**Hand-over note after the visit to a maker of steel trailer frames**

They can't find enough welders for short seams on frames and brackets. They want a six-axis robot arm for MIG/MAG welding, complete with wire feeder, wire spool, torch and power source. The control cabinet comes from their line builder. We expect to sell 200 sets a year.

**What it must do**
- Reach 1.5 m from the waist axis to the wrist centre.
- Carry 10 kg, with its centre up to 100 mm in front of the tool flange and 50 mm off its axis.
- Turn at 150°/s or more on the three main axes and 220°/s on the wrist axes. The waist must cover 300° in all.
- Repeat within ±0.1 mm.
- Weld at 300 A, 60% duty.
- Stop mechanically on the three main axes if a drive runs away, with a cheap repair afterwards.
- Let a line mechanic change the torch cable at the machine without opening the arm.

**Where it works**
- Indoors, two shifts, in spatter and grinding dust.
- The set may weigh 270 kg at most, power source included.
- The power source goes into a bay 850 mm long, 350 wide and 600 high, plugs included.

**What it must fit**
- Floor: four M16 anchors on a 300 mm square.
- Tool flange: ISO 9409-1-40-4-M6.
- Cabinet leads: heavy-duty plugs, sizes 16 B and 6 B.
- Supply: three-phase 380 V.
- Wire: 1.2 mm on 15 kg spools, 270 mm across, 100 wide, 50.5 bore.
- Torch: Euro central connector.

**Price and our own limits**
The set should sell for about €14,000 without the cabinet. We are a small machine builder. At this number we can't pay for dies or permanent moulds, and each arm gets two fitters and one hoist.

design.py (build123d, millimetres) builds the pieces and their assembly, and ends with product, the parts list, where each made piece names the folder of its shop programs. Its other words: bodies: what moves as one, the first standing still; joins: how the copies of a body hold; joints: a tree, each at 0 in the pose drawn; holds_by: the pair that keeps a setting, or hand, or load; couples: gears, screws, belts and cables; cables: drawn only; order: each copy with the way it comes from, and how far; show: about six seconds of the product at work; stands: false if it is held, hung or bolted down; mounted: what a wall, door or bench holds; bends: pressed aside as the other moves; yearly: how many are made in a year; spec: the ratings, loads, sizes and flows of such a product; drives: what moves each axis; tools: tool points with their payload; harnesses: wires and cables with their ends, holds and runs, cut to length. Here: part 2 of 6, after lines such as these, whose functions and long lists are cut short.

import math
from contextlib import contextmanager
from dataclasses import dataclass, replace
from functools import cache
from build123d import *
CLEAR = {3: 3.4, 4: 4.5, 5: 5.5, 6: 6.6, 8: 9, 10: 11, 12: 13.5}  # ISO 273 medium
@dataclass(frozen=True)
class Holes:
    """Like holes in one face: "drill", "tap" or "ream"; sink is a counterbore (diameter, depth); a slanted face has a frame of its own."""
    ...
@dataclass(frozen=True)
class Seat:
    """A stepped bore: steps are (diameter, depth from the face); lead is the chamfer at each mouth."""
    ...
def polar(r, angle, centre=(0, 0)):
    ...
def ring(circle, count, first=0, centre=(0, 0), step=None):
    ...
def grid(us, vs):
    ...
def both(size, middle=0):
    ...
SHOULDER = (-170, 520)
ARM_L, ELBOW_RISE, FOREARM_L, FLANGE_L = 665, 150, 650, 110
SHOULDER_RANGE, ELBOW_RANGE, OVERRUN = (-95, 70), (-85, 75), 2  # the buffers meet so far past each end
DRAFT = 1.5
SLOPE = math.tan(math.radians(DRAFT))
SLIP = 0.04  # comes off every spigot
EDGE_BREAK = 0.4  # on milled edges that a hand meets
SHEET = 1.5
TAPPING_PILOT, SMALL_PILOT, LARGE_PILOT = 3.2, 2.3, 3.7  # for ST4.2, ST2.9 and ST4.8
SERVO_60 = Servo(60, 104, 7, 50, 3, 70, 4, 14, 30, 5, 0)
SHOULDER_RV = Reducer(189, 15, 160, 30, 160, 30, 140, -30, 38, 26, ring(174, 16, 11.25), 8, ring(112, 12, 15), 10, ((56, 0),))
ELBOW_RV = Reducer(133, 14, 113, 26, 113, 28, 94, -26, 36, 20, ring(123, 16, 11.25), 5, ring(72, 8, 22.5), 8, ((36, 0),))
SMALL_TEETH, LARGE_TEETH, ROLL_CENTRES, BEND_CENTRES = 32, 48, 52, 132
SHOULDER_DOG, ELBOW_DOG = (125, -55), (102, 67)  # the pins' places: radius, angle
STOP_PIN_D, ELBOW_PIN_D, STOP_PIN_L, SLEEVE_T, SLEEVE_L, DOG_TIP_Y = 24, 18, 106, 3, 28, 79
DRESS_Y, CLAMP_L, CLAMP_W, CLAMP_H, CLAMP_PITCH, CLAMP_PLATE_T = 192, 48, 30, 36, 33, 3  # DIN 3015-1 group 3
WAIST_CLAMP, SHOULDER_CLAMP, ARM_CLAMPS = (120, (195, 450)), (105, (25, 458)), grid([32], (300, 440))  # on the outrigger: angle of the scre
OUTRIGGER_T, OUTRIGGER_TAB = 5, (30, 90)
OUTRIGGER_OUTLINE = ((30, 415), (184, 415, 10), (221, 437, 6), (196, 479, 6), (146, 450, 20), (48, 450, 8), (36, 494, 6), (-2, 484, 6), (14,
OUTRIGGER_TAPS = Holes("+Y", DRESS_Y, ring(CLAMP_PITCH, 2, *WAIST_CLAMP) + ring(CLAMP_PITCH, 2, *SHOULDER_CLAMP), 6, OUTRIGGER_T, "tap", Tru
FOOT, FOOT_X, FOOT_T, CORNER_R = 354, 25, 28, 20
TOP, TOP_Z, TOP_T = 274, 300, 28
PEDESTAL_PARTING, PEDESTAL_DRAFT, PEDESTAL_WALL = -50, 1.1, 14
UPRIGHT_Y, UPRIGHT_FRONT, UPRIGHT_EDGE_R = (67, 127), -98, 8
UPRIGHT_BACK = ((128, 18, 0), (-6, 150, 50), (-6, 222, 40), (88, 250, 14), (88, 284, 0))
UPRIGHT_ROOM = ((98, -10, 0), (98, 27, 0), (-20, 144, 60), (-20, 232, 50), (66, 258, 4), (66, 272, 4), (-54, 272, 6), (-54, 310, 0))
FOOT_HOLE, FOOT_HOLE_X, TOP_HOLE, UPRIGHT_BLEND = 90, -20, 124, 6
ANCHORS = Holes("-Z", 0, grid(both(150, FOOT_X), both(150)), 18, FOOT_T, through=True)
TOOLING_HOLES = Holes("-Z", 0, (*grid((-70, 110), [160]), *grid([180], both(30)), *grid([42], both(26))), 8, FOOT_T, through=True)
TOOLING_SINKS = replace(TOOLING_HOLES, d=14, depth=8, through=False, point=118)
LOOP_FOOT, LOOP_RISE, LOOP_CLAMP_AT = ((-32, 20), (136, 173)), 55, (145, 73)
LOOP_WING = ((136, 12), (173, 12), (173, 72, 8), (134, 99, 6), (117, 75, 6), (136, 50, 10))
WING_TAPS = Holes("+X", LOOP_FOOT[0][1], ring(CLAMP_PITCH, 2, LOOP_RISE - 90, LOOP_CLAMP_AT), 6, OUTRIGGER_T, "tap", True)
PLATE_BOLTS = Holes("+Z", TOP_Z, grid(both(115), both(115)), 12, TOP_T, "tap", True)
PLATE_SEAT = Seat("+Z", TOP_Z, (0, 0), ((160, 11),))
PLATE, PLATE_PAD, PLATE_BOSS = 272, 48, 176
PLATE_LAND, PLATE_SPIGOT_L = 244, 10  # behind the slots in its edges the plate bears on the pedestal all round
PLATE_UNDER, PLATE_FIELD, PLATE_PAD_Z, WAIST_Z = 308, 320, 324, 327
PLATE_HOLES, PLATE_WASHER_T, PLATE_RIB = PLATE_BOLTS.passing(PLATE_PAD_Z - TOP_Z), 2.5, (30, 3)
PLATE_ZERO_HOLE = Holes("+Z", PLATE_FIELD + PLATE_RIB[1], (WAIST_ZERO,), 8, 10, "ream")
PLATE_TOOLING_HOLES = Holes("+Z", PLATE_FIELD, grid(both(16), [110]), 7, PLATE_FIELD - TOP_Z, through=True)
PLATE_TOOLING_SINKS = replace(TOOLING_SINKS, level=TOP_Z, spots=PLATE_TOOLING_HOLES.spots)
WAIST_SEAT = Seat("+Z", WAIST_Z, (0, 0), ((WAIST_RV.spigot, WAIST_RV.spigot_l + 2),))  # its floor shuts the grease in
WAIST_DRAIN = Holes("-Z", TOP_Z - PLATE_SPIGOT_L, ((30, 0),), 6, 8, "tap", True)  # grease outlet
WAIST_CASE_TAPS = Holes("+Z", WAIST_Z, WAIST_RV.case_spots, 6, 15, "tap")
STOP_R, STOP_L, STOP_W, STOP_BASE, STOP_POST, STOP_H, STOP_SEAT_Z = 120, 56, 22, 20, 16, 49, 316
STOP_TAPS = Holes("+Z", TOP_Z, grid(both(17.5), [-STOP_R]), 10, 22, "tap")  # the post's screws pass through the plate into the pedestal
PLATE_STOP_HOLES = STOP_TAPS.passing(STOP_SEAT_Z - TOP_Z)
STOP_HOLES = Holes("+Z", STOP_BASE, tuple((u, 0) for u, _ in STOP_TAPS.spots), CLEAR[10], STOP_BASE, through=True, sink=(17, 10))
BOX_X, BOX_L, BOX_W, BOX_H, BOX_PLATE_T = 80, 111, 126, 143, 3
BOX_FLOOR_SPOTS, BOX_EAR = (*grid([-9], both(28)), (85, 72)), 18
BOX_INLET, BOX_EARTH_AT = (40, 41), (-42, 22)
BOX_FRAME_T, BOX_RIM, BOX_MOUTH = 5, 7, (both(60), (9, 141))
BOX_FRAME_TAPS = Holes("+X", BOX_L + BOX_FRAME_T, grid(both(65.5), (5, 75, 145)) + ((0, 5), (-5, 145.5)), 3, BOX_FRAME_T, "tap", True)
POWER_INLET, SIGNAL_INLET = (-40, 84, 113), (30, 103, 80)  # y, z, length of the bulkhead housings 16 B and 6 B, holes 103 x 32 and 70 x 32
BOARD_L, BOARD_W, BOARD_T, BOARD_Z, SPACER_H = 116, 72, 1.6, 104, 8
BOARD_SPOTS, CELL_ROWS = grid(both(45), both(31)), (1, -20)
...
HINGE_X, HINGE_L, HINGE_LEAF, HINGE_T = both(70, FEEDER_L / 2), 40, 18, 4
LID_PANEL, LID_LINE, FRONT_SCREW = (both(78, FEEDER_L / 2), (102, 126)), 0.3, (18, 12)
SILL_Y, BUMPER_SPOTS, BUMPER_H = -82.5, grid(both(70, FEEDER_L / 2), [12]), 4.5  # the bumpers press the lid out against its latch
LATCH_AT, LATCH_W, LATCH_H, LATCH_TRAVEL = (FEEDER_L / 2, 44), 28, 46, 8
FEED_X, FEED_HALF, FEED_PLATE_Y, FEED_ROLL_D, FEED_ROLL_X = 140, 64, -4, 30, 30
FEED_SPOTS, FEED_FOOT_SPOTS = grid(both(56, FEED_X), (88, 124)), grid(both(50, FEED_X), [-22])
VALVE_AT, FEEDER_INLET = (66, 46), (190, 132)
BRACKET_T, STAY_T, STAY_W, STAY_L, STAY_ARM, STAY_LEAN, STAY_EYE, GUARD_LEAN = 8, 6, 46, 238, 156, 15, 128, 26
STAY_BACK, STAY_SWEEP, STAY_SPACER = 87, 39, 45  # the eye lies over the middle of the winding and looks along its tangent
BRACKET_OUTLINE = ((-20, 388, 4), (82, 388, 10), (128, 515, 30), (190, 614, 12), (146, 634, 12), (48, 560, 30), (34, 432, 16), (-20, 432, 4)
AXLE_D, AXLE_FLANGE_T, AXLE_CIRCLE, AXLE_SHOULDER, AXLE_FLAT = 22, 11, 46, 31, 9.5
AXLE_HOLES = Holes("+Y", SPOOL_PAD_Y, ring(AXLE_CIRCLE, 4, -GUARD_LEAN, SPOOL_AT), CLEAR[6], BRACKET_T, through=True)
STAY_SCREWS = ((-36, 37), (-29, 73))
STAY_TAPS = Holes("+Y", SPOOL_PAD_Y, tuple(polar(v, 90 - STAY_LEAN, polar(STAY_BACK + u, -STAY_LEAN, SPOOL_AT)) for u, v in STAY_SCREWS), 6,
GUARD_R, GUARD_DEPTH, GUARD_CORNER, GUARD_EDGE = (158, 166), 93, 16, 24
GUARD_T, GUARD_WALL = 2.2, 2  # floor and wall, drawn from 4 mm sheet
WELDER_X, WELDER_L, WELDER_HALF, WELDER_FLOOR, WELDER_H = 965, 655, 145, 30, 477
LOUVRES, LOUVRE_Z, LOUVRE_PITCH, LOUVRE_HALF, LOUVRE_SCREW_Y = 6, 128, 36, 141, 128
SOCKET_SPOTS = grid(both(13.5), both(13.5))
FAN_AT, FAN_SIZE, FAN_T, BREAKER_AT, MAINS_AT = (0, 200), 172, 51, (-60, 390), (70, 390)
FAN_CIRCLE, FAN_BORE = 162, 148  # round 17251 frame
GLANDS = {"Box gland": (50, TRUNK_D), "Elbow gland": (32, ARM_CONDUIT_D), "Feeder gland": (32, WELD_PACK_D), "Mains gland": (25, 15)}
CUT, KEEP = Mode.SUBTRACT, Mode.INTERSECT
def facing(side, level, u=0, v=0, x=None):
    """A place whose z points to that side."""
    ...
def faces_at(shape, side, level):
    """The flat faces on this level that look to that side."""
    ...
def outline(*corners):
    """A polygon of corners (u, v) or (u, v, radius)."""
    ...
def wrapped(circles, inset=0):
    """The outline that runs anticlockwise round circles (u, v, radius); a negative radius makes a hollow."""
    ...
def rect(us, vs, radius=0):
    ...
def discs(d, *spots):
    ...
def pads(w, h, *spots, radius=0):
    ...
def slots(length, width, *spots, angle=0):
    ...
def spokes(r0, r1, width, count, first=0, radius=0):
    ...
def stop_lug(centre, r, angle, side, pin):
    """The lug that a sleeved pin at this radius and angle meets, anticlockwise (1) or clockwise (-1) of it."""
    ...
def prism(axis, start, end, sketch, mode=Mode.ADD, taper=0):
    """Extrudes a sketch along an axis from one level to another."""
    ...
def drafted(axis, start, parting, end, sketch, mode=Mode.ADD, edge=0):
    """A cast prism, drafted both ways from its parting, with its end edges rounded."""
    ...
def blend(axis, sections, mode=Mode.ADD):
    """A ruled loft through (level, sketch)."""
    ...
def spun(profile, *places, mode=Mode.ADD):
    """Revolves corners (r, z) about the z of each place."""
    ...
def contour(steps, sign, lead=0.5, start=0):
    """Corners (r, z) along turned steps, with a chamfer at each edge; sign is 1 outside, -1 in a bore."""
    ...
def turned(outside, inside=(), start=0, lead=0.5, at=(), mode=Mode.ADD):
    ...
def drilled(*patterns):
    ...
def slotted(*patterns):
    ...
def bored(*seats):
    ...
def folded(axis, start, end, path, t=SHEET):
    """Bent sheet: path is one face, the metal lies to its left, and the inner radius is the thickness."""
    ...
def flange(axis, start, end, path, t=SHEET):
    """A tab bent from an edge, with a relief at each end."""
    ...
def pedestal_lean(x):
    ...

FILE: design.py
def pedestal_band(xs, across, radius=0):
    """A rectangle whose long sides are drafted both ways from the pedestal's parting."""
    (a, b), (low, high) = xs, across
    return outline((a, low + pedestal_lean(a), radius), (PEDESTAL_PARTING, low), (b, low + pedestal_lean(b), radius),
                   (b, high - pedestal_lean(b), radius), (PEDESTAL_PARTING, high), (a, high - pedestal_lean(a), radius))


@cache
def pedestal_skin(stock=0):
    with BuildPart() as upright:
        prism("Z", 18, TOP_Z - 16, pedestal_band((UPRIGHT_FRONT, TOP / 2 + 30), UPRIGHT_Y, 12))
        prism("Y", 0, FOOT, outline(*UPRIGHT_BACK, (-FOOT, TOP_Z - 16), (-FOOT, 18)), KEEP)
        back = upright.edges().filter_by(Axis.Y, reverse=True).filter_by_position(Axis.X, PEDESTAL_PARTING + 1, FOOT)
        fillet(back.filter_by_position(Axis.Z, FOOT_T, TOP_Z - TOP_T + 5), UPRIGHT_EDGE_R)
    with BuildPart() as skin:
        prism("Z", -stock, FOOT_T + 1, pedestal_band(both(FOOT / 2 - 2, FOOT_X), both(FOOT / 2), CORNER_R))
        prism("Z", TOP_Z - TOP_T - 1, TOP_Z + stock, pedestal_band(both(PLATE / 2), both(TOP / 2 + 1), CORNER_R))
        lean, (a, b) = pedestal_lean(PEDESTAL_PARTING + FOOT), both(FOOT, PEDESTAL_PARTING)
        under = TOP_Z - TOP_T
        prism("Y", -FOOT, FOOT, outline((a, FOOT_T - lean), (PEDESTAL_PARTING, FOOT_T), (b, FOOT_T - lean), (b, under + lean), (PEDESTAL_PARTING, under), (a, under + lean)), CUT)
        with Locations((0, 0, 0), (0, -sum(UPRIGHT_Y), 0)):
            add(upright.part)
        roots = [wire for face in skin.faces().filter_by_position(Axis.Z, 20, FOOT_T) if face.normal_at().Z > 0.9 for wire in face.edges()]
        fillet([edge for edge in roots if UPRIGHT_Y[0] - 1 < abs(edge.center().Y) < UPRIGHT_Y[1] + 1], UPRIGHT_BLEND)
    return skin.part


@cache
def pedestal_room():
    front = UPRIGHT_FRONT + PEDESTAL_WALL
    with BuildPart() as room:
        for ys in (UPRIGHT_Y, (-UPRIGHT_Y[1], -UPRIGHT_Y[0])):
            prism("Z", -20, TOP_Z + 20, pedestal_band((front, TOP / 2), (ys[0] + PEDESTAL_WALL, ys[1] - PEDESTAL_WALL), 6))
        prism("Y", -FOOT, FOOT, outline(*UPRIGHT_ROOM, (-FOOT, UPRIGHT_ROOM[-1][1]), (-FOOT, UPRIGHT_ROOM[0][1])), KEEP)
    return room.part


BOX = Pos(BOX_X, 0, FOOT_T - pedestal_lean(BOX_X)) * Rot(0, PEDESTAL_DRAFT, 0)  # it lies on the foot's draft
LOOP_BRACKET_TAPS = Holes("-Z", -26, grid((-23, -4), [155]), 6, 26, "tap", True, frame=BOX)
BOX_TAPS = Holes("-Z", 0, tuple((BOX_X + u, v) for u, v in BOX_FLOOR_SPOTS), 5, 26, "tap", True)


@cache
def make_pedestal():
    with BuildPart() as piece:
        add(pedestal_skin())
        add(pedestal_room(), mode=CUT)
        prism("Z", 0, FOOT_T + 1, discs(FOOT_HOLE, (FOOT_HOLE_X, 0)), CUT)
        prism("Z", TOP_Z - TOP_T - 1, TOP_Z, discs(TOP_HOLE), CUT)
        bored(PLATE_SEAT)
        drilled(TOOLING_HOLES, TOOLING_SINKS, ANCHORS, PLATE_BOLTS, STOP_TAPS, BOX_TAPS, LOOP_BRACKET_TAPS)
    return piece.part


@cache
def loop_bracket_blank():
    (toe, wing), sides = LOOP_FOOT
    with BuildPart() as blank:
        folded("Y", *sides, [(toe, 0), (wing, 0), (wing, 20)], OUTRIGGER_T)
        prism("X", wing - OUTRIGGER_T, wing, outline(*LOOP_WING))
        prism("Z", 0, OUTRIGGER_T, discs(CLEAR[6], *LOOP_BRACKET_TAPS.spots), CUT)
    return blank.part


@cache
def make_loop_bracket():
    with BuildPart() as piece:
        add(loop_bracket_blank())
        drilled(WING_TAPS)
    return piece.part


def plate_corners():
    return pads(2 * PLATE_PAD, 2 * PLATE_PAD, *grid(both(PLATE / 2), both(PLATE / 2)), radius=12)


def plate_ribs():
    """Four ribs to the corner pads."""
    prism("Z", PLATE_FIELD, PLATE_FIELD + PLATE_RIB[1], spokes(PLATE_BOSS / 2 - 6, 146, PLATE_RIB[0], 4, 45), taper=20)


def plate_land():
    """What bears on the pedestal between the corner pads, with a tongue under the stop."""
    half, tongue, tip = PLATE_LAND / 2, STOP_L / 2 + 6, -STOP_R - STOP_W / 2
    return outline((-half, -half), (-tongue - 12, -half, 6), (-tongue, tip, 6), (tongue, tip, 6), (tongue + 12, -half, 6), (half, -half), (half, half), (-half, half))


def stop_pocket():
    return rect(both(STOP_L / 2), (-PLATE / 2 - 14, STOP_W / 2 + 6 - STOP_R), 6)


@cache
def make_mounting_plate():
    with BuildPart() as piece:
        prism("Z", PLATE_UNDER, PLATE_FIELD, pads(PLATE, PLATE))
        prism("Z", TOP_Z, PLATE_PAD_Z, plate_corners())
        prism("Z", TOP_Z, WAIST_Z, pads(PLATE, PLATE, radius=CORNER_R), KEEP)
        prism("Z", PLATE_FIELD, WAIST_Z, discs(PLATE_BOSS))
        plate_ribs()
        prism("Z", TOP_Z, PLATE_UNDER, plate_land())
        prism("Z", TOP_Z - PLATE_SPIGOT_L, PLATE_UNDER, discs(PLATE_SEAT.steps[0][0] - 2 * SLIP))
        prism("Z", STOP_SEAT_Z, PLATE_FIELD, stop_pocket(), CUT)
        bored(WAIST_SEAT)
        drilled(PLATE_HOLES, WAIST_CASE_TAPS, WAIST_DRAIN, PLATE_STOP_HOLES, PLATE_ZERO_HOLE, PLATE_TOOLING_HOLES, PLATE_TOOLING_SINKS)
    return piece.part


@cache
def make_stop_block():
    with BuildPart() as piece:
        prism("Z", 0, STOP_BASE, pads(STOP_L - SLIP, STOP_W))
        prism("Z", STOP_BASE, STOP_H, pads(STOP_POST, STOP_W))
        drilled(STOP_HOLES)
    return piece.part


STOP_PIN_CENTRE = Holes("+Z", STOP_PIN_L, ((0, 0),), 3, 4)  # for the lathe's tailstock


def pin_steps(d):
    return ((d - SLIP, STOP_PIN_L),)


def stop_pin(d):
    with BuildPart() as piece:
        turned(pin_steps(d))
        drilled(STOP_PIN_CENTRE)
    return piece.part


@cache
def make_stop_pin():
    return stop_pin(STOP_PIN_D)


@cache
def make_elbow_stop_pin():
    return stop_pin(ELBOW_PIN_D)


def inlet_spots(y, z, length):
    return grid(both(16, y), both(length / 2 - 5, z))


INLET_TAPS = Holes("+X", BOX_PLATE_T, inlet_spots(*POWER_INLET) + inlet_spots(*SIGNAL_INLET), 4, BOX_PLATE_T, "tap", True)


@cache
def make_box_front():
    half, top = BOX_W / 2, BOX_H - SHEET
    with BuildPart() as piece:
        folded("Z", BOX_PLATE_T, top, [(BOX_L, half), (0, half), (0, 0)])
        prism("X", 0, SHEET, outline((SHEET - half, BOX_PLATE_T), (0, BOX_PLATE_T), (0, top), (SHEET - half, top, SHEET)))
        prism("Y", half - SHEET, half, discs(GLANDS["Box gland"][0] + 0.5, BOX_INLET), CUT)  # passes the harness's insert endwise
        for cut in (discs(CLEAR[6], BOX_EARTH_AT), discs(4.2, *[(u, BOARD_Z + v) for u, v in BOARD_SPOTS])):
            prism("X", 0, SHEET, cut, CUT)
    return piece.part


@cache
def make_box_chassis():
    half, (x, _) = BOX_W / 2, BOX_FLOOR_SPOTS[-1]
    side_ear = ((x + 10, half), (x + 10, half + BOX_EAR, 5), (x - 10, half + BOX_EAR, 5), (x - 10, half))
    front_ear = ((0, half), (-BOX_EAR, half - 10, 5), (-BOX_EAR, 10 - half, 5), (0, -half))
    with BuildPart() as piece:
        prism("Z", 0, BOX_PLATE_T, outline((BOX_L, -half), (BOX_L, half), *side_ear, *front_ear))
        prism("Z", 0, BOX_PLATE_T, discs(CLEAR[5], *BOX_FLOOR_SPOTS), CUT)
    return piece.part


@cache
def make_box_hood():
    half = BOX_W / 2
    with BuildPart() as piece:
        folded("X", 0, BOX_L, [(half, BOX_H), (-half, BOX_H), (-half, BOX_PLATE_T)])
    return piece.part


def box_rim():
    return rect(both(BOX_W / 2 + BOX_RIM), (0, BOX_H + BOX_RIM), 3)


@cache
def box_frame_blank():
    with BuildPart() as blank:
        prism("X", BOX_L, BOX_FRAME_TAPS.level, box_rim())
        prism("X", BOX_L, BOX_FRAME_TAPS.level, rect(*BOX_MOUTH, 3), CUT)
    return blank.part


@cache
def make_box_frame():
    with BuildPart() as piece:
        add(box_frame_blank())
        drilled(BOX_FRAME_TAPS)
    return piece.part


@cache
def make_box_gasket():
    with BuildPart() as piece:
        prism("X", 0, GASKET_T, box_rim())
        for cut in (rect(*BOX_MOUTH, 3), discs(CLEAR[3], *BOX_FRAME_TAPS.spots)):
            prism("X", 0, GASKET_T, cut, CUT)
    return piece.part


@cache
def socket_plate_blank():
    with BuildPart() as blank:
        prism("X", 0, BOX_PLATE_T, box_rim())
        prism("X", 0, BOX_PLATE_T, discs(CLEAR[3], *BOX_FRAME_TAPS.spots), CUT)
        for y, z, length in (POWER_INLET, SIGNAL_INLET):
            prism("X", 0, BOX_PLATE_T, pads(35, length - 28, (y, z), radius=2), CUT)
    return blank.part


@cache
def make_socket_plate():
    with BuildPart() as piece:
        add(socket_plate_blank())
        drilled(INLET_TAPS)
    return piece.part


@cache
def make_battery_board():
    with BuildPart() as piece:
        prism("Z", 0, BOARD_T, pads(BOARD_L, BOARD_W))
        prism("Z", 0, BOARD_T, discs(3.2, *BOARD_SPOTS), CUT)
        prism("Z", 0, BOARD_T, discs(2.6, *[(23.2 * s, y - 6 * s) for y in CELL_ROWS for s in (-1, 1)]), CUT)  # rivets of the cell holders
    return piece.part


# ================================================================ turret
def zero_mark(centre):
    """The pads on shoulder housing and hub, in line when the lower arm stands upright."""
    return outline(*[(*polar(r, angle, centre), 1.5) for r, angle in ((98, 196), (106, 198), (106, 207), (98, 209))])


@cache
def turret_skin(stock=0):
    r, top = BARREL_D / 2, TURRET_TOP - 10
    with BuildPart() as tray:
        drafted("Y", -80, 0, 72, outline(*TRAY_SIDE))
        prism("Z", COLLAR_Z, SHOULDER[1], outline(*TRAY_PLAN), KEEP)
    with BuildPart() as skin:
        spun([(0, COLLAR_Z - stock), (COLLAR_D / 2, COLLAR_Z - stock), (COLLAR_D / 2, BARREL_Z - 4), (r, BARREL_Z - 1), (r, top, 4), (r - 27, top + 3), (0, top + 3)])
        prism("Z", top - 14, TURRET_TOP + stock, pads(WAIST_PAD, WAIST_PAD, radius=16))
        add(tray.part)
        prism("Y", MOTOR_FACE_Y + 4, WEB_Y + 2, outline(*TURRET_WEB))
        housing, deep = HOUSING_D / 2, SKIRT_Y + stock - WEB_Y
        spun([(0, 0), (housing, 0, 5), (housing - deep * SLOPE, deep), (0, deep)], facing("+Y", WEB_Y, *SHOULDER))
        prism("Y", WEB_Y + 1, MOTOR_FACE_Y - stock, pads(SHOULDER_PAD, SHOULDER_PAD, SHOULDER, radius=14), taper=10)
        prism("Y", WEB_Y + 1, HOUSING_BACK[1], discs(HOUSING_BACK[0], SHOULDER), taper=20)
        prism("Y", WEB_Y, BRIDGE_Y, outline(*BRIDGE))  # joins housing and barrel
        prism("Y", HORN_Y[0], BRIDGE_Y, outline((-80, 430), (HORN_X, 430), (HORN_X, 470), (-80, 520)))
        prism("Z", TURRET_ROOF, TURRET_TOP, rect(both(HORN_X + 10), (LUG_Y[0], BRIDGE_Y)))
        for x in TRAY_RIBS:
            floor = 394 - 0.14 * (x + 78)
            prism("X", x - 4, x + 4, outline((-10, floor), (MOTOR_FACE_Y + 5, floor), (MOTOR_FACE_Y + 5, 446), (MOTOR_FACE_Y - 4, 446)))
        prism("Z", LUG_Z - stock, LUG_Z + LUG_T, rect(LUG_X, LUG_Y, 6))  # carries the outrigger
        prism("Z", LUG_Z - stock, TURRET_TOP, wrapped(((0, 60, STOP_BOSS_D / 2), (0, STOP_R, STOP_BOSS_D / 2))))
        prism("Y", *HORN_Y, outline((14, LUG_Z + 4), (66, LUG_Z + 4), (HORN_X + 15, HORN_TOP, 4), (HORN_X - 15, HORN_TOP, 4)))
        for end, side in zip(SHOULDER_RANGE, (1, -1)):
            prism("Y", STOP_LUG_Y, SKIRT_Y - 1, stop_lug(SHOULDER, SHOULDER_DOG[0], SHOULDER_DOG[1] - end + side * OVERRUN, side, STOP_PIN_D))
        prism("Y", 66, SKIRT_Y - 6, zero_mark(SHOULDER))
        prism("Z", BARREL_Z + 2, 368, rect((-97, -70), (6, 42), 3))  # zero mark block
        prism("Y", -40, SPOOL_PAD_Y - stock, rect(*SPOOL_PAD, 6), taper=DRAFT)
        drafted("Y", -62, 0, 10, rect((50, 78), (COLLAR_Z + 1, 394), 3))  # zero mark boss
        prism("Z", HOUSING_CLIP_TAP.level - 12, HOUSING_CLIP_TAP.level, discs(12, *HOUSING_CLIP_TAP.spots))
    return skin.part


@cache
def turret_room():
    r = TURRET_ROOM_D / 2
    with BuildPart() as room:
        spun([(0, TURRET_FLOOR + 3), (r, TURRET_FLOOR + 3, 6), (r, TURRET_ROOF - 6, 6), (r - 12, TURRET_ROOF), (0, TURRET_ROOF)])
    return room.part


@cache
def make_turret():
    with BuildPart() as piece:
        add(turret_skin())
        add(turret_room(), mode=CUT)
        bored(TURRET_PILOT, WAIST_MOTOR_SEAT, WAIST_SEAL_SEAT, WAIST_STEM_BORE, SHOULDER_SEAT, SHOULDER_MOTOR_SEAT)
        prism("Y", *SHOULDER_GREASE_WAY[2], discs(*SHOULDER_GREASE_WAY[:2]), CUT)
        slotted(TURRET_SLOT)
        drilled(TURRET_HOLES, WAIST_MOTOR_TAPS, SHOULDER_CASE_TAPS, SHOULDER_MOTOR_TAPS, SHOULDER_GREASE, WAIST_GREASE_WAY, WAIST_GREASE)
        drilled(LUG_TAPS, STOP_PIN_SEAT, STOP_PIN_TAP, *TURRET_ZERO_HOLES, TRAY_DRAINS, SPOOL_TAPS, HORN_CLIP_TAP, HOUSING_CLIP_TAP)
    return piece.part


@cache
def outrigger_blank():
    low = LUG_Z - OUTRIGGER_T
    with BuildPart() as blank:
        prism("Y", DRESS_Y - OUTRIGGER_T, DRESS_Y, outline(*OUTRIGGER_OUTLINE))
        flange("X", *OUTRIGGER_TAB, [(LUG_Y[1] - 32, low), (DRESS_Y, low), (DRESS_Y, low + 20)], OUTRIGGER_T)
        prism("Z", low, LUG_Z, discs(CLEAR[8], *LUG_TAPS.spots), CUT)
    return blank.part


@cache
def make_outrigger():
    with BuildPart() as piece:
        add(outrigger_blank())
        drilled(OUTRIGGER_TAPS)
    return piece.part


# ================================================================ lower arm
def arm_ears():
    """At each hub an ear carries a stop pin and a zero hole."""
    return [wrapped(((*polar(r - 50, angle, (0, z)), 42), (*seat.spots[0], boss), (*zero, 11), (*polar(r - 38, angle + 22, (0, z)), 22)))
            for z, (r, angle), seat, boss, zero in zip(ARM_MOUTHS, (SHOULDER_DOG, ELBOW_DOG), ARM_PIN_SEATS, EAR_R, ARM_ZERO_HOLES.spots)]


def arm_bevels(wall=0):
    edge, over = ARM_Y[0] + ARM_BEVEL + wall * math.sqrt(2), 2 * ARM_BEVEL
    for side in (1, -1):
        prism("Y", edge - over, edge + 4, wrapped([(side * u, v, r) for u, v, r in ARM_BEVEL_RUN], -over), CUT, taper=45)


@cache
def arm_skin(stock=0):
    with BuildPart() as skin:
        drafted("Y", ARM_Y[0], ARM_PARTING, ARM_Y[1], wrapped(ARM_OUTLINE), edge=ARM_EDGE_R)
        arm_bevels()
        for z, d in ARM_MOUTHS.items():
            prism("Y", ARM_Y[1], ARM_COVER_Y + stock, discs(d + 2 * HUB_COVER_RIM + 2, (0, z)), taper=10)
        for ear in arm_ears():
            drafted("Y", EAR_Y, ARM_PARTING, EAR_Y + EAR_L, ear)
        prism("Y", ARM_Y[1] - 7, DRESS_Y + stock, pads(CLAMP_L + 4, CLAMP_W + 4, *ARM_CLAMPS, radius=5), taper=5)
        drafted("Y", ARM_Y[0] + 6, ARM_PARTING, ARM_PARTING + 3, zero_mark((0, 0)))
    return skin.part


@cache
def arm_room():
    with BuildPart() as room:
        drafted("Y", ARM_Y[0] + ARM_WALL, ARM_PARTING, ARM_Y[1] - ARM_WALL, wrapped(ARM_OUTLINE, ARM_WALL), edge=ARM_EDGE_R - ARM_WALL)
        arm_bevels(ARM_WALL)
        for z, d in ((0, 222), (ARM_L, 148)):
            prism("Y", ARM_Y[0], ARM_WEB_Y + 2, discs(d, (0, z)), CUT, taper=20)
    return room.part


@cache
def make_lower_arm():
    with BuildPart() as piece:
        add(arm_skin())
        chamfer([edge for level in (ARM_COVER_Y, DRESS_Y) for face in faces_at(piece.part, "+Y", level) for edge in face.edges()], EDGE_BREAK)
        add(arm_room(), mode=CUT)
        for z, d in ARM_MOUTHS.items():
            prism("Y", ARM_WEB_Y, ARM_COVER_Y, discs(d, (0, z)), CUT)
        bored(*ARM_PILOTS)
        slotted(ARM_SLOTS)
        drilled(*ARM_HOLES, ARM_DRAINS, *ARM_PIN_SEATS, *ARM_PIN_TAPS, ARM_ZERO_HOLES, ARM_CLAMP_TAPS, *HUB_COVER_TAPS.values())
    return piece.part


def screw_ring(reducer):
    outside, bore = SCREW_RINGS[reducer]
    with BuildPart() as piece:
        prism("Z", 0, SCREW_RING_T, discs(outside))
        for cut in (discs(bore), discs(CLEAR[reducer.output_screw], *reducer.output_spots)):
            prism("Z", 0, SCREW_RING_T, cut, CUT)
    return piece.part


@cache
def make_shoulder_screw_ring():
    return screw_ring(SHOULDER_RV)


@cache
def make_elbow_screw_ring():
    return screw_ring(ELBOW_RV)


def hub_cover(mouth):
    with BuildPart() as piece:
        prism("Z", 0, HUB_COVER_T, discs(mouth + 2 * HUB_COVER_RIM))
        prism("Z", 0, HUB_COVER_T, discs(5, *ring(mouth + HUB_COVER_RIM, 6)), CUT)
    return piece.part


@cache
def make_shoulder_hub_cover():
    return hub_cover(ARM_MOUTHS[0])


@cache
def make_elbow_hub_cover():
    return hub_cover(ARM_MOUTHS[ARM_L])

# ================================================================ elbow
def elbow_box(inset, xs):
    """The body round the roll axis: a round that swells from the nose, with four flats."""
    (x0, r0, _), middle, (x2, r2, drop) = ELBOW_ROUNDS
    top, fall = ELBOW_RISE + ELBOW_HALF - inset, (ELBOW_BELLY[1] - ELBOW_BELLY[0]) / (x2 - x0)
    with BuildPart() as box:
        blend("X", [(x, discs(2 * (r - inset), (0, ELBOW_RISE + dz))) for x, r, dz in ((x0 - 10, r0 - 1, 0), ELBOW_ROUNDS[0], middle, (x2 + 10, r2, drop))])
        belly = [(x, ELBOW_BELLY[0] + inset + fall * (x - x0)) for x in xs]
        drafted("Y", inset - ELBOW_HALF, 0, ELBOW_HALF - inset, outline(*belly, (xs[1], top), (xs[0], top)), KEEP)
    return box.part


def rib_top(x):
    return wrapped(((x, RIB_Y[0], RIB_W / 2 + 1), (x, RIB_Y[1], RIB_W / 2)))


@cache
def elbow_skin(stock=0):
    r, far = ELBOW_BARREL_D / 2, SKIRT_Y + stock
    with BuildPart() as skin:
        add(elbow_box(0, (NOSE_X - stock - 3, ELBOW_BACK + stock + 3)))
        prism("X", NOSE_X - stock, ELBOW_BACK + stock, pads(200, 300, (0, ELBOW_RISE)), KEEP)
        drafted("Y", -ELBOW_NECK_HALF, 0, ELBOW_NECK_HALF, outline(*ELBOW_NECK), edge=6)
        spun([(0, WELL_Y - stock), (CAP_D / 2 - stock * SLOPE, WELL_Y - stock), (r, 0), (r - far * SLOPE, far), (0, far)], facing("+Y", 0))
        for x in RIB_X:
            prism("Z", ELBOW_RISE + 50, RIB_LOW + stock, wrapped(((x, -40, RIB_W / 2 - 1), (x, RIB_Y[0], RIB_W / 2))))
            prism("Z", ELBOW_RISE + 50, RIB_TOP + stock, rib_top(x))
        drafted("Y", -10, 0, 60, outline((-104, 38, 3), (-104, -2, 3), (-70, -14), (-70, 50)))  # root of the stop lug on the nose side
        prism("Z", ELBOW_RISE + 68, RIB_LOW - 2, rect((-96, 86), both(31), 8), taper=10)  # raised field round the ribs
        for end, side in zip(ELBOW_RANGE, (-1, 1)):
            prism("Y", ELBOW_NECK_HALF - 8, SKIRT_Y - 1, stop_lug((0, 0), ELBOW_DOG[0], ELBOW_DOG[1] + end + side * OVERRUN, side, ELBOW_PIN_D))
        prism("Y", ELBOW_HALF - 4, ELBOW_ZERO_HOLES[0].level, discs(18, *ELBOW_ZERO_HOLES[0].spots))
    return skin.part


@cache
def elbow_room(stock=0):
    wide, high, corner, middle = ELBOW_MOUTH
    half = ELBOW_NECK_HALF - ELBOW_WALL
    with BuildPart() as room:
        add(elbow_box(ELBOW_WALL, (ROLL_SEAT_X + 12, ELBOW_BACK - 10)))
        prism("Y", -half, half, outline((66, 20, 8), (72, 110), (-86, 110), (-86, 50, 20), (-70, 20, 8)))
        prism("Y", -2, SKIRT_Y, rect(both(76), (-80, 60), 10), CUT)  # motor wall and grease chamber
        prism("Y", 42, SKIRT_Y, discs(ELBOW_BARREL_D - 10), CUT)
        prism("Y", WELL_Y - 10, -2, discs(ELBOW_WELL_D))
        prism("Y", WELL_Y - 10, WELL_Y + 20, spokes(59, 78, 18, 4, radius=6), CUT)  # bosses for the motor cover
        prism("X", 60, ELBOW_BACK + 10, pads(wide, high, (0, middle), radius=corner))
        for ys in ((-80, -32), (32, 80)):  # ledges for the roll motor's plate
            prism("X", ROLL_PLATE_X - 14, ROLL_PLATE_X - 3, rect(ys, (ELBOW_RISE - 15, ELBOW_RISE + 29), 5), CUT)
        prism("X", ROLL_PLATE_X - 4, ROLL_PLATE_X + stock, pads(15, 42, *grid(both(40.5), [ELBOW_RISE + 7]), radius=5), CUT)
    return room.part


@cache
def elbow_chamber():
    with BuildPart() as room:
        spun([(0, ELBOW_MOTOR_WALL), (68, ELBOW_MOTOR_WALL, 6), (68, 48, 6), (0, 48)], facing("+Y", 0))
        prism("Z", 53, 80, rect(both(80), (0, 60)), CUT)
    return room.part


ELBOW_MOTOR_FACE_D = 110


@cache
def make_elbow_housing():
    with BuildPart() as piece:
        add(elbow_skin())
        add(elbow_room(), mode=CUT)
        add(elbow_chamber(), mode=CUT)
        prism("Y", -3, 0, discs(ELBOW_MOTOR_FACE_D), CUT)
        bored(ELBOW_SEAT, ELBOW_MOTOR_SEAT, ROLL_SEAT)
        drilled(ELBOW_CASE_TAPS, ELBOW_MOTOR_TAPS, ELBOW_GREASE, CAP_TAPS, ROLL_CASE_TAPS, ROLL_PLATE_TAPS, BACK_TAPS, TRAY_TAPS, SPARE_TAPS, ELBOW_GLAND_TAP)
        drilled(LEDGE_DOWEL, *ELBOW_ZERO_HOLES)
        slotted(LEDGE_SLOT)
    return piece.part


@cache
def cap_skin(stock=0):
    r = CAP_D / 2
    with BuildPart() as skin:
        spun([(0, -stock), (r + stock * SLOPE, -stock), (r - CAP_L * SLOPE, CAP_L, 4), (0, CAP_L)])
    return skin.part


@cache
def cap_room():
    r, inner = CAP_D / 2 - CAP_WALL, CAP_L - CAP_WALL
    with BuildPart() as room:
        spun([(0, -10), (r + 10 * SLOPE, -10), (r - inner * SLOPE, inner, 3), (0, inner)])
        prism("Z", CAP_L, -10, spokes(57.5, 87, 22, 4, radius=9), CUT, taper=DRAFT)
    return room.part


def cap_grooves():
    return spokes((CAP_CIRCLE - CAP_GROOVE) / 2, CAP_D / 2 + 16, CAP_GROOVE, 4, radius=CAP_GROOVE / 2 - 0.2)


@cache
def make_elbow_motor_cover():
    with BuildPart() as piece:
        add(cap_skin())
        add(cap_room(), mode=CUT)
        prism("Z", CAP_GRIP, CAP_L, cap_grooves(), CUT)
        drilled(CAP_HOLES)
    return piece.part


def cover_gasket(axis, outside, inside, holes):
    """A rim with an eye round each screw."""
    with BuildPart() as piece:
        for sketch, mode in ((outside, Mode.ADD), (inside, CUT), (discs(13, *holes.spots), Mode.ADD), (discs(holes.d, *holes.spots), CUT)):
            prism(axis, 0, GASKET_T, sketch, mode)
    return piece.part


@cache
def make_motor_cover_gasket():
    return cover_gasket("Z", discs(CAP_D), discs(CAP_CIRCLE), CAP_HOLES)


def back_outline(inset):
    return rect(both(ELBOW_HALF - inset), (ELBOW_BELLY[1] + 2 - ELBOW_RISE + inset, ELBOW_HALF - 1 - inset), 40 - inset)


@cache
def back_skin(stock=0):
    with BuildPart() as skin:
        blend("X", [(x, back_outline(inset)) for x, inset in ((-stock, -stock / 6), (6, 1), (13, 5.5), (19, 12.5), (BACK_COVER_L, 22))])
    return skin.part


@cache
def back_room():
    with BuildPart() as room:
        blend("X", [(x, back_outline(inset)) for x, inset in ((-5, 5), (4, 6), (12, 12), (BACK_COVER_L - 4, 24))])
        prism("X", BACK_COVER_L, -6, discs(24, *BACK_HOLES.spots), CUT, taper=3)
    return room.part


@cache
def make_elbow_rear_cover():
    with BuildPart() as piece:
        add(back_skin())
        add(back_room(), mode=CUT)
        drilled(BACK_HOLES)
    return piece.part


@cache
def make_rear_cover_gasket():
    return cover_gasket("X", back_outline(0), back_outline(6), BACK_HOLES)


def roll_plate_slots():
    motor, travel = (0, sum(ROLL_TRAVEL) / 2 - ROLL_CENTRES), ROLL_TRAVEL[1] - ROLL_TRAVEL[0]
    return (slots(SERVO_60.pilot + 0.2 + travel, SERVO_60.pilot + 0.2, motor, angle=90),
            slots(CLEAR[4] + travel, CLEAR[4], *ring(SERVO_60.circle, 4, 45, motor), angle=90))


@cache
def make_roll_motor_plate():
    with BuildPart() as piece:
        prism("Z", 0, ROLL_PLATE_T, outline(*ROLL_PLATE_OUTLINE))
        for sketch in roll_plate_slots():
            prism("Z", 0, ROLL_PLATE_T, sketch, CUT)
        bored(ROLL_BEARING_SEAT)
        drilled(ROLL_PLATE_HOLES, ROLL_PLATE_DOWELS)
    return piece.part


@cache
def make_cable_bracket():
    with BuildPart() as piece:
        folded("Y", -20, 30, [(TIE_EDGE, 0), (TIE_LEG, 0), (TIE_LEG, TIE_H), (TIE_EDGE, TIE_H)], TIE_T)
        prism("X", TIE_EDGE, TIE_LEG, outline(*TIE_OUTLINE), KEEP)
        prism("Z", TIE_H - TIE_T, TIE_H, pads(2.5, 5, *grid((-47, -38), [7])), CUT)
        prism("Z", 0, TIE_T, discs(CLEAR[5], *ROLL_PLATE_SPOTS[:2]), CUT)
    return piece.part


@cache
def nut_bar_blank():
    with BuildPart() as blank:
        prism("Z", 0, NUT_BAR_T, outline(*NUT_BAR))
    return blank.part


@cache
def make_nut_bar():
    with BuildPart() as piece:
        add(nut_bar_blank())
        drilled(NUT_BAR_TAPS)
    return piece.part


@cache
def make_tube_steady():
    with BuildPart() as piece:
        folded("Y", -14, 27, [(-14, STEADY_H - TIE_T), (STEADY_WEB, STEADY_H - TIE_T), (STEADY_WEB, 0), (48, 0)], TIE_T)
        prism("Z", 0, STEADY_H, outline((-14, -14, 12), (48, -14), (48, 27), (STEADY_WEB - 6, 27), (6, 14), (-14, 14, 12)), KEEP)
        prism("Z", STEADY_H - TIE_T, STEADY_H, discs(CABLE_TUBE[0][1][0] + 0.4), CUT)
        prism("Z", 0, TIE_T, discs(CLEAR[5], *ROLL_PLATE_SPOTS[2:]), CUT)
    return piece.part


@cache
def make_drive_tube():
    with BuildPart() as piece:
        turned(*DRIVE_TUBE)
        prism("X", DRIVE_FLAT[0], 20, rect(both(10), DRIVE_FLAT[1]), CUT)
        drilled(DRIVE_TUBE_HOLES)
    return piece.part


@cache
def make_cable_tube():
    with BuildPart() as piece:
        turned(*CABLE_TUBE)
        drilled(CABLE_TUBE_HOLES)
    return piece.part


# ================================================================ forearm
@cache
def make_roll_ring():
    with BuildPart() as piece:
        turned(*ROLL_RING)
        drilled(ROLL_RING_HOLES, ROLL_RING_TAPS, CABLE_TUBE_TAPS, RING_ZERO_HOLE)
    return piece.part


def tube_ends():
    """Corners (r, z) of the forearm tube's two turned ends."""
    spigot = TUBE_SPIGOT - SLIP
    return (contour(((spigot, 0), ROOT_FLANGE), 1, start=-TUBE_SPIGOT_L),
            contour(((WRIST_FLANGE[0], TUBE_L), (spigot, TUBE_L + TUBE_SPIGOT_L)), 1, start=TUBE_L - WRIST_FLANGE[1]))


@cache
def make_forearm_tube():
    root, wrist = tube_ends()
    with BuildPart() as piece:
        spun([(TUBE_BORE / 2, -TUBE_SPIGOT_L), *root, (TUBE_D[0] / 2, ROOT_FLANGE[1]), (TUBE_D[1] / 2, TUBE_L - WRIST_FLANGE[1]), *wrist, (TUBE_BORE / 2, TUBE_L + TUBE_SPIGOT_L)])
        drilled(ROOT_HOLES, ROOT_ZERO_HOLE, WRIST_END_HOLES)
    return piece.part


def fork_pocket(inset=0):
    r = FORK_POCKET_R - inset
    return outline((-r, -r, r), (FORK_POCKET_END - inset, -r, 22 - inset), (FORK_POCKET_END - inset, r, 22 - inset), (-r, r, r))


@cache
def fork_skin(stock=0):
    neck, along = WRIST_FLANGE[0] / 2, facing("+X", 0)
    with BuildPart() as skin:
        drafted("Y", -FORK_HALF - stock, 0, FORK_HALF + stock, outline((-FORK_R, -FORK_R, FORK_R), (FORK_L - 2, -FORK_R), (FORK_L - 2, FORK_R), (-FORK_R, FORK_R, FORK_R)))
        spun([(0, -60), (100, -60), (100, FORK_L - 32), (neck - 4, FORK_L - 6), (0, FORK_L - 6)], along, mode=KEEP)
        spun([(0, FORK_L - 110), (FORK_R - 6, FORK_L - 110), (neck + 0.5, FORK_L - 16, 60), (neck, FORK_L + stock), (0, FORK_L + stock)], along)
        for s in (-1, 1):
            prism("Y", s * (FORK_HALF + 4), s * (FORK_FLOOR + 2), fork_pocket(2), CUT, taper=3)
    return skin.part


@cache
def fork_gap():
    """The room between the cheeks; its throat is bevelled above and below."""
    high = FORK_R + 20
    with BuildPart() as gap:
        prism("Y", -FORK_GAP, FORK_GAP, outline((-high, -high), (FORK_THROAT + 64, -high), (FORK_THROAT, -36, 10), (FORK_THROAT, 36, 10), (FORK_THROAT + 64, high), (-high, high)))
    return gap.part


@cache
def fork_room():
    x0, x1, half, high = FORK_ROOM
    with BuildPart() as room:
        prism("Y", -half, half, outline((x0, -32, 4), (x0 + 23, -high, 8), (x1, -high, 10), (x1, high, 10), (x0 + 23, high, 8), (x0, 32, 4)))
        prism("Y", -FORK_FLOOR - 4, 0, rect((BEND_CENTRES - 34, BEND_CENTRES + 36), both(33), 5))
        prism("Y", -FORK_FLOOR - 4, 0, rect((BEND_CENTRES, BEND_CENTRES + 43), both(16), 3))  # passes the motor's sockets
        prism("Y", 0, FORK_FLOOR + 4, rect((BEND_CENTRES - 34, FORK_POCKET_END - 5), both(32), 16))
        prism("X", x1 - 5, FORK_L + 10, discs(TUBE_BORE - 4))
        prism("Y", -half, half, rect((FORK_EYE.level - FORK_EYE.depth, FORK_EYE.level), both(13), 3), CUT)  # bridge for the cable bush
    return room.part


@cache
def make_fork():
    with BuildPart() as piece:
        add(fork_skin())
        add(fork_gap(), mode=CUT)
        add(fork_room(), mode=CUT)
        for s in (-1, 1):
            prism("Y", s * FORK_FLOOR, s * FORK_HALF, fork_pocket(), CUT)
        bored(BEND_SEAT, TRUNNION_SEAT, FORK_PILOT)
        drilled(BEND_CASE_TAPS, BEND_PLATE_TAPS, TRUNNION_TAPS, FORK_CLIP_TAP, FORK_EYE, FORK_TAPS, FORK_ZERO_HOLE, *COVER_TAPS)
    return piece.part


def cover_outline(inset=0):
    r, end = COVER_R - inset, COVER_END - inset
    return outline((-r, -r, r), (end, -r, 26 - inset), (end, r, 26 - inset), (-r, r, r))


def cover_crown(inset, end):
    """The raised part of a fork cover: a round over the bend axis and a ridge over the belt."""
    return wrapped(((0, 0, 41), (38, -64, -30), (end - 18, -18, 18), (end - 18, 18, 18), (38, 64, -30)), inset)


@cache
def cover_skin(stock=0):
    with BuildPart() as skin:
        prism("Z", -stock, COVER_RIM, cover_outline(-stock * SLOPE), taper=DRAFT)
        blend("Z", [(COVER_RIM, cover_crown(0, COVER_END - 2)), (COVER_H - 3, cover_crown(4, 172)), (COVER_H, cover_crown(7, 167))])
    return skin.part


@cache
def cover_room():
    with BuildPart() as room:
        blend("Z", [(-4, cover_crown(3.5, COVER_END - 6)), (COVER_RIM - 2, cover_crown(4, COVER_END - 6)), (COVER_H - COVER_WALL, cover_crown(8, 166))])
    return room.part


@cache
def make_fork_cover():
    with BuildPart() as piece:
        add(cover_skin())
        add(cover_room(), mode=CUT)
        drilled(COVER_HOLES)
    return piece.part


@cache
def make_fork_gasket():
    with BuildPart() as piece:
        prism("Z", 0, GASKET_T, cover_outline())
        prism("Z", 0, GASKET_T, fork_pocket(), CUT)
        prism("Z", 0, GASKET_T, discs(CLEAR[3], *COVER_SPOTS), CUT)
    return piece.part


@cache
def bend_plate_blank():
    with BuildPart() as blank:
        prism("Z", 0, BEND_PLATE_T, rect((-52, 57), both(33), 10))
        prism("Z", 0, BEND_PLATE_T, discs(SERVO_60.pilot + 0.3), CUT)
        prism("Z", 0, BEND_PLATE_T, slots(5 + 2 * BELT_TAKE_UP, 5, *BEND_PLATE_SPOTS), CUT)
    return blank.part


@cache
def make_bend_motor_plate():
    with BuildPart() as piece:
        add(bend_plate_blank())
        drilled(BEND_MOTOR_TAPS)
    return piece.part


@cache
def make_trunnion():
    with BuildPart() as piece:
        turned(*TRUNNION)
        drilled(TRUNNION_HOLES, TRUNNION_JACKS)
    return piece.part


# ================================================================ wrist
@cache
def wrist_skin(stock=0):
    half = WRIST_HALF + stock
    with BuildPart() as skin:
        drafted("Y", -half, 0, half, rect((WRIST_FRONT - stock - 2, 0), both(39)))
        prism("X", WRIST_FRONT - 20, WRIST_FRONT - stock, pads(100, 100), CUT)
        spun([(0, -half), (WRIST_R - half * SLOPE, -half), (WRIST_R, 0), (WRIST_R - half * SLOPE, half), (0, half)], facing("+Y", 0))
        drafted("Y", -WRIST_BOX, 0, WRIST_BOX, rect((0, WRIST_BACK), both(WRIST_BOX), 6), edge=4)
    return skin.part


@cache
def wrist_room():
    box = 2 * (WRIST_BOX - WRIST_WALL)
    with BuildPart() as room:
        prism("X", WRIST_FRONT - 10, WRIST_BACK - WRIST_WALL, pads(box, box, radius=4))
        prism("X", WRIST_FRONT - 10, 0, pads(56, 60, radius=12))
        spun([(0, 2 - WRIST_INSIDE), (WRIST_R - 7, 2 - WRIST_INSIDE, 5), (WRIST_R - 7, GUIDE_Y, 5), (0, GUIDE_Y)], facing("+Y", 0))
    return room.part


WRIST_SPOT_FACE = 42


@cache
def make_wrist_body():
    with BuildPart() as piece:
        add(wrist_skin())
        add(wrist_room(), mode=CUT)
        prism("Y", -WRIST_INSIDE, 0, discs(WRIST_SPOT_FACE), CUT)
        bored(WRIST_PILOT, WRIST_BEARING_SEAT)
        drilled(WRIST_HOLES, WRIST_TAPS, WRIST_DOWEL, WRIST_ZERO_HOLE)
        slotted(WRIST_SLOT)
    return piece.part


@cache
def make_lead_guide():
    with BuildPart() as piece:
        turned(*LEAD_GUIDE, lead=0.3)
        drilled(GUIDE_EYE)
        prism("Z", GUIDE_EYE.spots[0][1], GUIDE_L, rect((0, GUIDE_EYE.level), both(GUIDE_SLIT / 2, GUIDE_EYE.spots[0][0])), CUT)  # the leads drop in one by one
    return piece.part


@cache
def make_wrist_plate():
    with BuildPart() as piece:
        prism("Z", 0, WRIST_PLATE_T, pads(2 * WRIST_HALF, 2 * WRIST_HALF, radius=3))
        bored(WRIST_PLATE_SEAT)
        prism("Z", 0, MOTOR_RING_GROOVE[1], discs(MOTOR_RING_GROOVE[0]), CUT)
        drilled(WRIST_PLATE_HOLES, WRIST_PLATE_DOWELS, TWIST_CASE_TAPS, TWIST_MOTOR_TAPS, TWIST_ZERO_HOLES[0])
    return piece.part


@cache
def make_tool_flange():
    with BuildPart() as piece:
        turned(*TOOL_FLANGE)
        slotted(FLANGE_SLOTS)
        drilled(FLANGE_HOLES, FLANGE_TAPS, FLANGE_DOWEL, TWIST_ZERO_HOLES[1])
    return piece.part


# ================================================================ torch
def adapter_outside():
    r = ADAPTER[0][0][0] / 2
    return [*contour(ADAPTER[0], 1)[:2], (r, ADAPTER_T - ADAPTER_BEVEL), (r - ADAPTER_BEVEL, ADAPTER_T)]


@cache
def make_torch_adapter():
    with BuildPart() as piece:
        spun(adapter_outside() + contour(ADAPTER[1], -1)[::-1])
        slotted(ADAPTER_SLOT)
        drilled(ADAPTER_HOLES, MOUNT_TAPS, MOUNT_DOWEL)
    return piece.part


CLAMP_HOLES = tuple(Holes("+Y", half, ((x, TORCH_ARM_T / 2),), CLEAR[5], half - SLIT / 2, through=True) for x, half in CLAMPS)
CLAMP_TAPS = tuple(Holes("-Y", -half, ((x, TORCH_ARM_T / 2),), 5, half - SLIT / 2, "tap", True) for x, half in CLAMPS)
CLAMP_SEATS = tuple(Seat("+Z", TORCH_ARM_T, (x, 0), ((d, TORCH_ARM_T),)) for x, d in ((0, STEM_D), (TORCH_OFFSET, TORCH_D)))
KEY_PIN_HOLES = tuple(Holes("-Y", -boss, ((seat.centre[0], TORCH_ARM_T / 2),), KEY_PIN_D, boss - seat.steps[0][0] / 2, "ream", True) for seat, boss in zip(CLAMP_SEATS, (15, 21)))


@cache
def make_torch_arm():
    with BuildPart() as piece:
        prism("Z", 0, TORCH_ARM_T, outline(*TORCH_ARM_OUTLINE))
        bored(*CLAMP_SEATS)
        prism("Z", 0, TORCH_ARM_T, pads(40, SLIT, (-20, 0), (TORCH_OFFSET + 20, 0)), CUT)
        drilled(*CLAMP_HOLES, *CLAMP_TAPS, *KEY_PIN_HOLES)
    return piece.part


NECK_TIP = Pos(-NECK_R, 0, NECK_STRAIGHT) * Rot(0, -NECK_ANGLE, 0) * Pos(NECK_R, 0, NECK_END)
NECK_THREAD, NECK_THREAD_L = 10, 12  # M10 x 1


def bent_tube(outside, bore, start, end):
    """A tube along the torch's line: from z = start, round the bend, and on by end."""
    with BuildLine(Plane.XZ) as path:
        straight = Line((0, start), (0, NECK_STRAIGHT))
        bow = JernArc(straight @ 1, straight % 1, NECK_R, NECK_ANGLE)
        Line(bow @ 1, bow @ 1 + (bow % 1) * end)
    with BuildSketch(Plane.XY.offset(start)) as section:
        Circle(outside / 2)
        Circle(bore / 2, mode=CUT)
    sweep(section.sketch, path.line)


@cache
def make_torch_neck():
    with BuildPart() as piece:
        bent_tube(NECK_OD, NECK_OD - 2 * NECK_WALL, 0, NECK_END)
        turned(((NECK_THREAD, NECK_THREAD_L),), lead=0, at=[NECK_TIP * Rot(180, 0, 0)], mode=CUT)
    return piece.part


@cache
def make_neck_spigot():
    with BuildPart() as piece:
        turned(*NECK_SPIGOT, lead=0.3)
        prism("Z", 0, SPIGOT_STEP[1], rect((SPIGOT_STEP[0], SPIGOT_D), both(SPIGOT_D)), CUT)
    return piece.part


# ================================================================ wire feeder
@cache
def make_feeder_tray():
    top, half = -FEEDER_FOOT_H, FEEDER_HALF
    with BuildPart() as piece:
        folded("X", -4, FEEDER_L + 4, [(half, top - TRAY_LIP), (half, top), (-half, top), (-half, top - TRAY_LIP)], TRAY_T)
        prism("Z", top - TRAY_T, top, discs(CLEAR[6], *FEEDER_FEET, *[(u - FEEDER_AT[0], v - FEEDER_AT[1]) for u, v in TRAY_TAPS.spots]), CUT)
    return piece.part


def feeder_shoulder(inset):
    """The two corners of the case's bevel on the +y side."""
    return (FEEDER_HALF - inset, FEEDER_H - FEEDER_BEVEL[1] - inset), (FEEDER_HALF - FEEDER_BEVEL[0] - inset, FEEDER_H - inset)

@cache
def make_feeder_chassis():
    half, high, front, back = FEEDER_HALF - SHEET, FEEDER_H - SHEET, 2, FEEDER_L - 2
    low, top = feeder_shoulder(2)
    near = SILL_Y
    with BuildPart() as piece:
        folded("Y", near, low[0], [(front, top[1]), (front, 0), (back, 0), (back, top[1])])
        prism("X", 0, FEEDER_L, outline((low[0], -1), low, top, (FEEDER_SPLIT, top[1]), (FEEDER_SPLIT - 4, top[1] - 10), (6 - top[0], top[1] - 10), (near, low[1] - 8), (near, -1)), KEEP)
        flange("Y", 1, 54, [(front + 13, high), (front, high), (front, high - 10)])
        flange("Y", 1, 54, [(back, high - 10), (back, high), (back - 13, high)])
        flange("X", 36, FEEDER_L - 36, [(half - 10, 0), (half, 0), (half, 18)])
        flange("X", 36, FEEDER_L - 36, [(near, 19), (near, 0), (near + 10, 0)])  # the latch hooks behind it
        prism("Z", high - SHEET, high, discs(SMALL_PILOT, *COVER_SCREWS), CUT)
        prism("Y", half - SHEET, half, discs(SMALL_PILOT, *SKIRT_SCREWS), CUT)
        for cut in (discs(CLEAR[6], *FEEDER_FEET), discs(TAPPING_PILOT, *FEED_FOOT_SPOTS, *grid(both(20, VALVE_AT[0]), [VALVE_AT[1]]))):
            prism("Z", 0, SHEET, cut, CUT)
        for cut in (discs(EURO_BODY + 12, WIRE_LINE), discs(TAPPING_PILOT, *EURO_SPOTS, FRONT_SCREW)):
            prism("X", front, front + SHEET, cut, CUT)
        prism("X", back - SHEET, back, discs(12.5, WIRE_LINE), CUT)
    return piece.part


def hinge_spots(side):
    return tuple((x + dx, FEEDER_SPLIT + side * 12) for x in HINGE_X for dx in both(12))


@cache
def make_feeder_cover():
    with BuildPart() as piece:
        folded("X", 0, FEEDER_L, [(FEEDER_HALF, 0), *feeder_shoulder(0), (FEEDER_SPLIT + 0.5, FEEDER_H)])
        for cut in (discs(CLEAR[3], *COVER_SCREWS), discs(SMALL_PILOT, *hinge_spots(1))):
            prism("Z", FEEDER_H - SHEET, FEEDER_H, cut, CUT)
        for cut in (discs(CLEAR[3], *SKIRT_SCREWS), discs(GLANDS["Feeder gland"][0] + 0.5, FEEDER_INLET)):
            prism("Y", FEEDER_HALF - SHEET, FEEDER_HALF, cut, CUT)
    return piece.part


@cache
def feeder_lid_blank():
    low, top = feeder_shoulder(0)
    with BuildPart() as blank:
        folded("X", 0, FEEDER_L, [(FEEDER_SPLIT - 0.5, FEEDER_H), (-top[0], top[1]), (-low[0], low[1]), (-FEEDER_HALF, 0)])
        for cut in (discs(CLEAR[3], *LID_SCREWS), discs(SMALL_PILOT, *hinge_spots(-1))):
            prism("Z", FEEDER_H - SHEET, FEEDER_H, cut, CUT)
        prism("Y", -FEEDER_HALF, SHEET - FEEDER_HALF, pads(LATCH_W - 4, LATCH_H - 4, LATCH_AT), CUT)
    return blank.part


@cache
def make_feeder_lid():
    with BuildSketch() as line:
        for grow, mode in ((LID_LINE, Mode.ADD), (-LID_LINE, CUT)):
            add(rect(*[(a - grow, b + grow) for a, b in LID_PANEL]), mode=mode)
    with BuildPart() as piece:
        add(feeder_lid_blank())
        prism("Y", -FEEDER_HALF, LID_LINE - FEEDER_HALF, line.sketch, CUT)  # the laser engraves the sunk panel's edge
    return piece.part


def lid_end(notch):
    """An end wall of the lid, notched to swing clear of what stands on the wire's line."""
    (low, top), high, edge = feeder_shoulder(2), FEEDER_H - SHEET, FEEDER_SPLIT - 0.5
    with BuildPart() as piece:
        prism("X", 0, SHEET, outline((SHEET - FEEDER_HALF, 0), (edge, 0), *notch, (edge, top[1]), (-top[0], top[1]), (SHEET - FEEDER_HALF, low[1])))
        flange("Y", -53, -11, [(18, high), (0, high), (0, high - 10)])
        prism("Z", high - SHEET, high, discs(SMALL_PILOT, *LID_SCREWS[:2]), CUT)
    return piece.part


@cache
def make_lid_front():
    with BuildPart() as piece:
        add(lid_end(((FEEDER_SPLIT - 0.5, 38), (-73, 44, 36), (-73, 138, 44), (FEEDER_SPLIT - 0.5, 138))))
        prism("X", 0, SHEET, discs(3.5, *LID_VENTS), CUT)
    return piece.part


@cache
def make_lid_back():
    with BuildPart() as piece:
        add(lid_end(((FEEDER_SPLIT - 0.5, 72), (-42, 75, 12), (-42, 106, 12), (FEEDER_SPLIT - 0.5, 106))))
        mirror(about=Plane.YZ, mode=Mode.REPLACE)
    return piece.part


@cache
def make_feed_bracket():
    with BuildPart() as piece:
        folded("X", *both(68, FEED_X), [(-32, SHEET), (FEED_PLATE_Y + TRAY_T, SHEET), (FEED_PLATE_Y + TRAY_T, 134)], TRAY_T)
        for cut in (discs(CLEAR[5], *FEED_SPOTS), rect(both(44, FEED_X), (26, 150), 6)):
            prism("Y", FEED_PLATE_Y, FEED_PLATE_Y + TRAY_T, cut, CUT)
        prism("Z", SHEET, SHEET + TRAY_T, discs(CLEAR[4], *FEED_FOOT_SPOTS), CUT)
    return piece.part


# ================================================================ spool holder
@cache
def spool_bracket_blank():
    with BuildPart() as blank:
        prism("Y", SPOOL_PAD_Y - BRACKET_T, SPOOL_PAD_Y, outline(*BRACKET_OUTLINE))
        drilled(SPOOL_TAPS.passing(BRACKET_T))
    return blank.part


@cache
def make_spool_bracket():
    with BuildPart() as piece:
        add(spool_bracket_blank())
        drilled(AXLE_HOLES, STAY_TAPS)
    return piece.part


@cache
def make_conduit_stay():
    half, knee = STAY_W / 2, STAY_L - 2 * STAY_T - 2
    with BuildPart() as piece:
        folded("X", -half, half, [(STAY_T, knee), (STAY_T, STAY_L), (-STAY_ARM, STAY_L)], STAY_T)
        prism("Y", 0, STAY_T, outline((-half - STAY_SWEEP, 22), (half - STAY_SWEEP, 22), (half, knee), (-half, knee)))
        prism("Y", 0, STAY_T, discs(CLEAR[6], *STAY_SCREWS), CUT)
        prism("Z", STAY_L - STAY_T, STAY_L, discs(12.5, (0, -STAY_EYE)), CUT)
    return piece.part


GUARD_HOLES = Holes("-Z", 0, ring(AXLE_CIRCLE, 4, 45), CLEAR[4], GUARD_T, through=True)
GUARD_EYE = Holes("-Z", 0, ((0, 0),), AXLE_SHOULDER + 1, GUARD_T, through=True)
GUARD_SIGHT = Holes("+Y", 152, ((-85, 30),), 22, 24, through=True, point=118)


def guard_inside():
    return (0, GUARD_T), (GUARD_R[0] - GUARD_WALL, GUARD_T, GUARD_CORNER - GUARD_WALL), (GUARD_R[1] - GUARD_WALL, GUARD_DEPTH)


@cache
def make_spool_guard():
    with BuildPart() as piece:
        spun([(0, 0), (GUARD_R[0], 0, GUARD_CORNER), (GUARD_R[1], GUARD_DEPTH), *guard_inside()[::-1]])
        prism("Z", 0, GUARD_DEPTH, rect((GUARD_EDGE, 200), both(200)), CUT)
        drilled(GUARD_HOLES, GUARD_EYE, GUARD_SIGHT)
    return piece.part


# ================================================================ power source
WELDER_INSIDE = WELDER_HALF - SHEET
WELDER_BACK = WELDER_L - SHEET
WELDER_DECK = WELDER_FLOOR + SHEET
LOUVRE_LEVELS = [LOUVRE_Z + k * LOUVRE_PITCH for k in range(LOUVRES)]
LOUVRE_SPOTS = grid(both(LOUVRE_SCREW_Y), [14])
SIDE_SCREW_Y = WELDER_HALF - 12


def socket_spots(y, z):
    return [(y + u, z + v) for u, v in SOCKET_SPOTS]


def fan_grille():
    """Two columns of slots fill the fan's circle."""
    with BuildSketch() as grille:
        for v in range(-70, 71, 10):
            reach = math.sqrt((FAN_BORE / 2) ** 2 - v ** 2)
            add(slots(reach - 2, 7.5, *grid(both(reach / 2 + 1, FAN_AT[0]), [FAN_AT[1] + v])))
    return grille.sketch
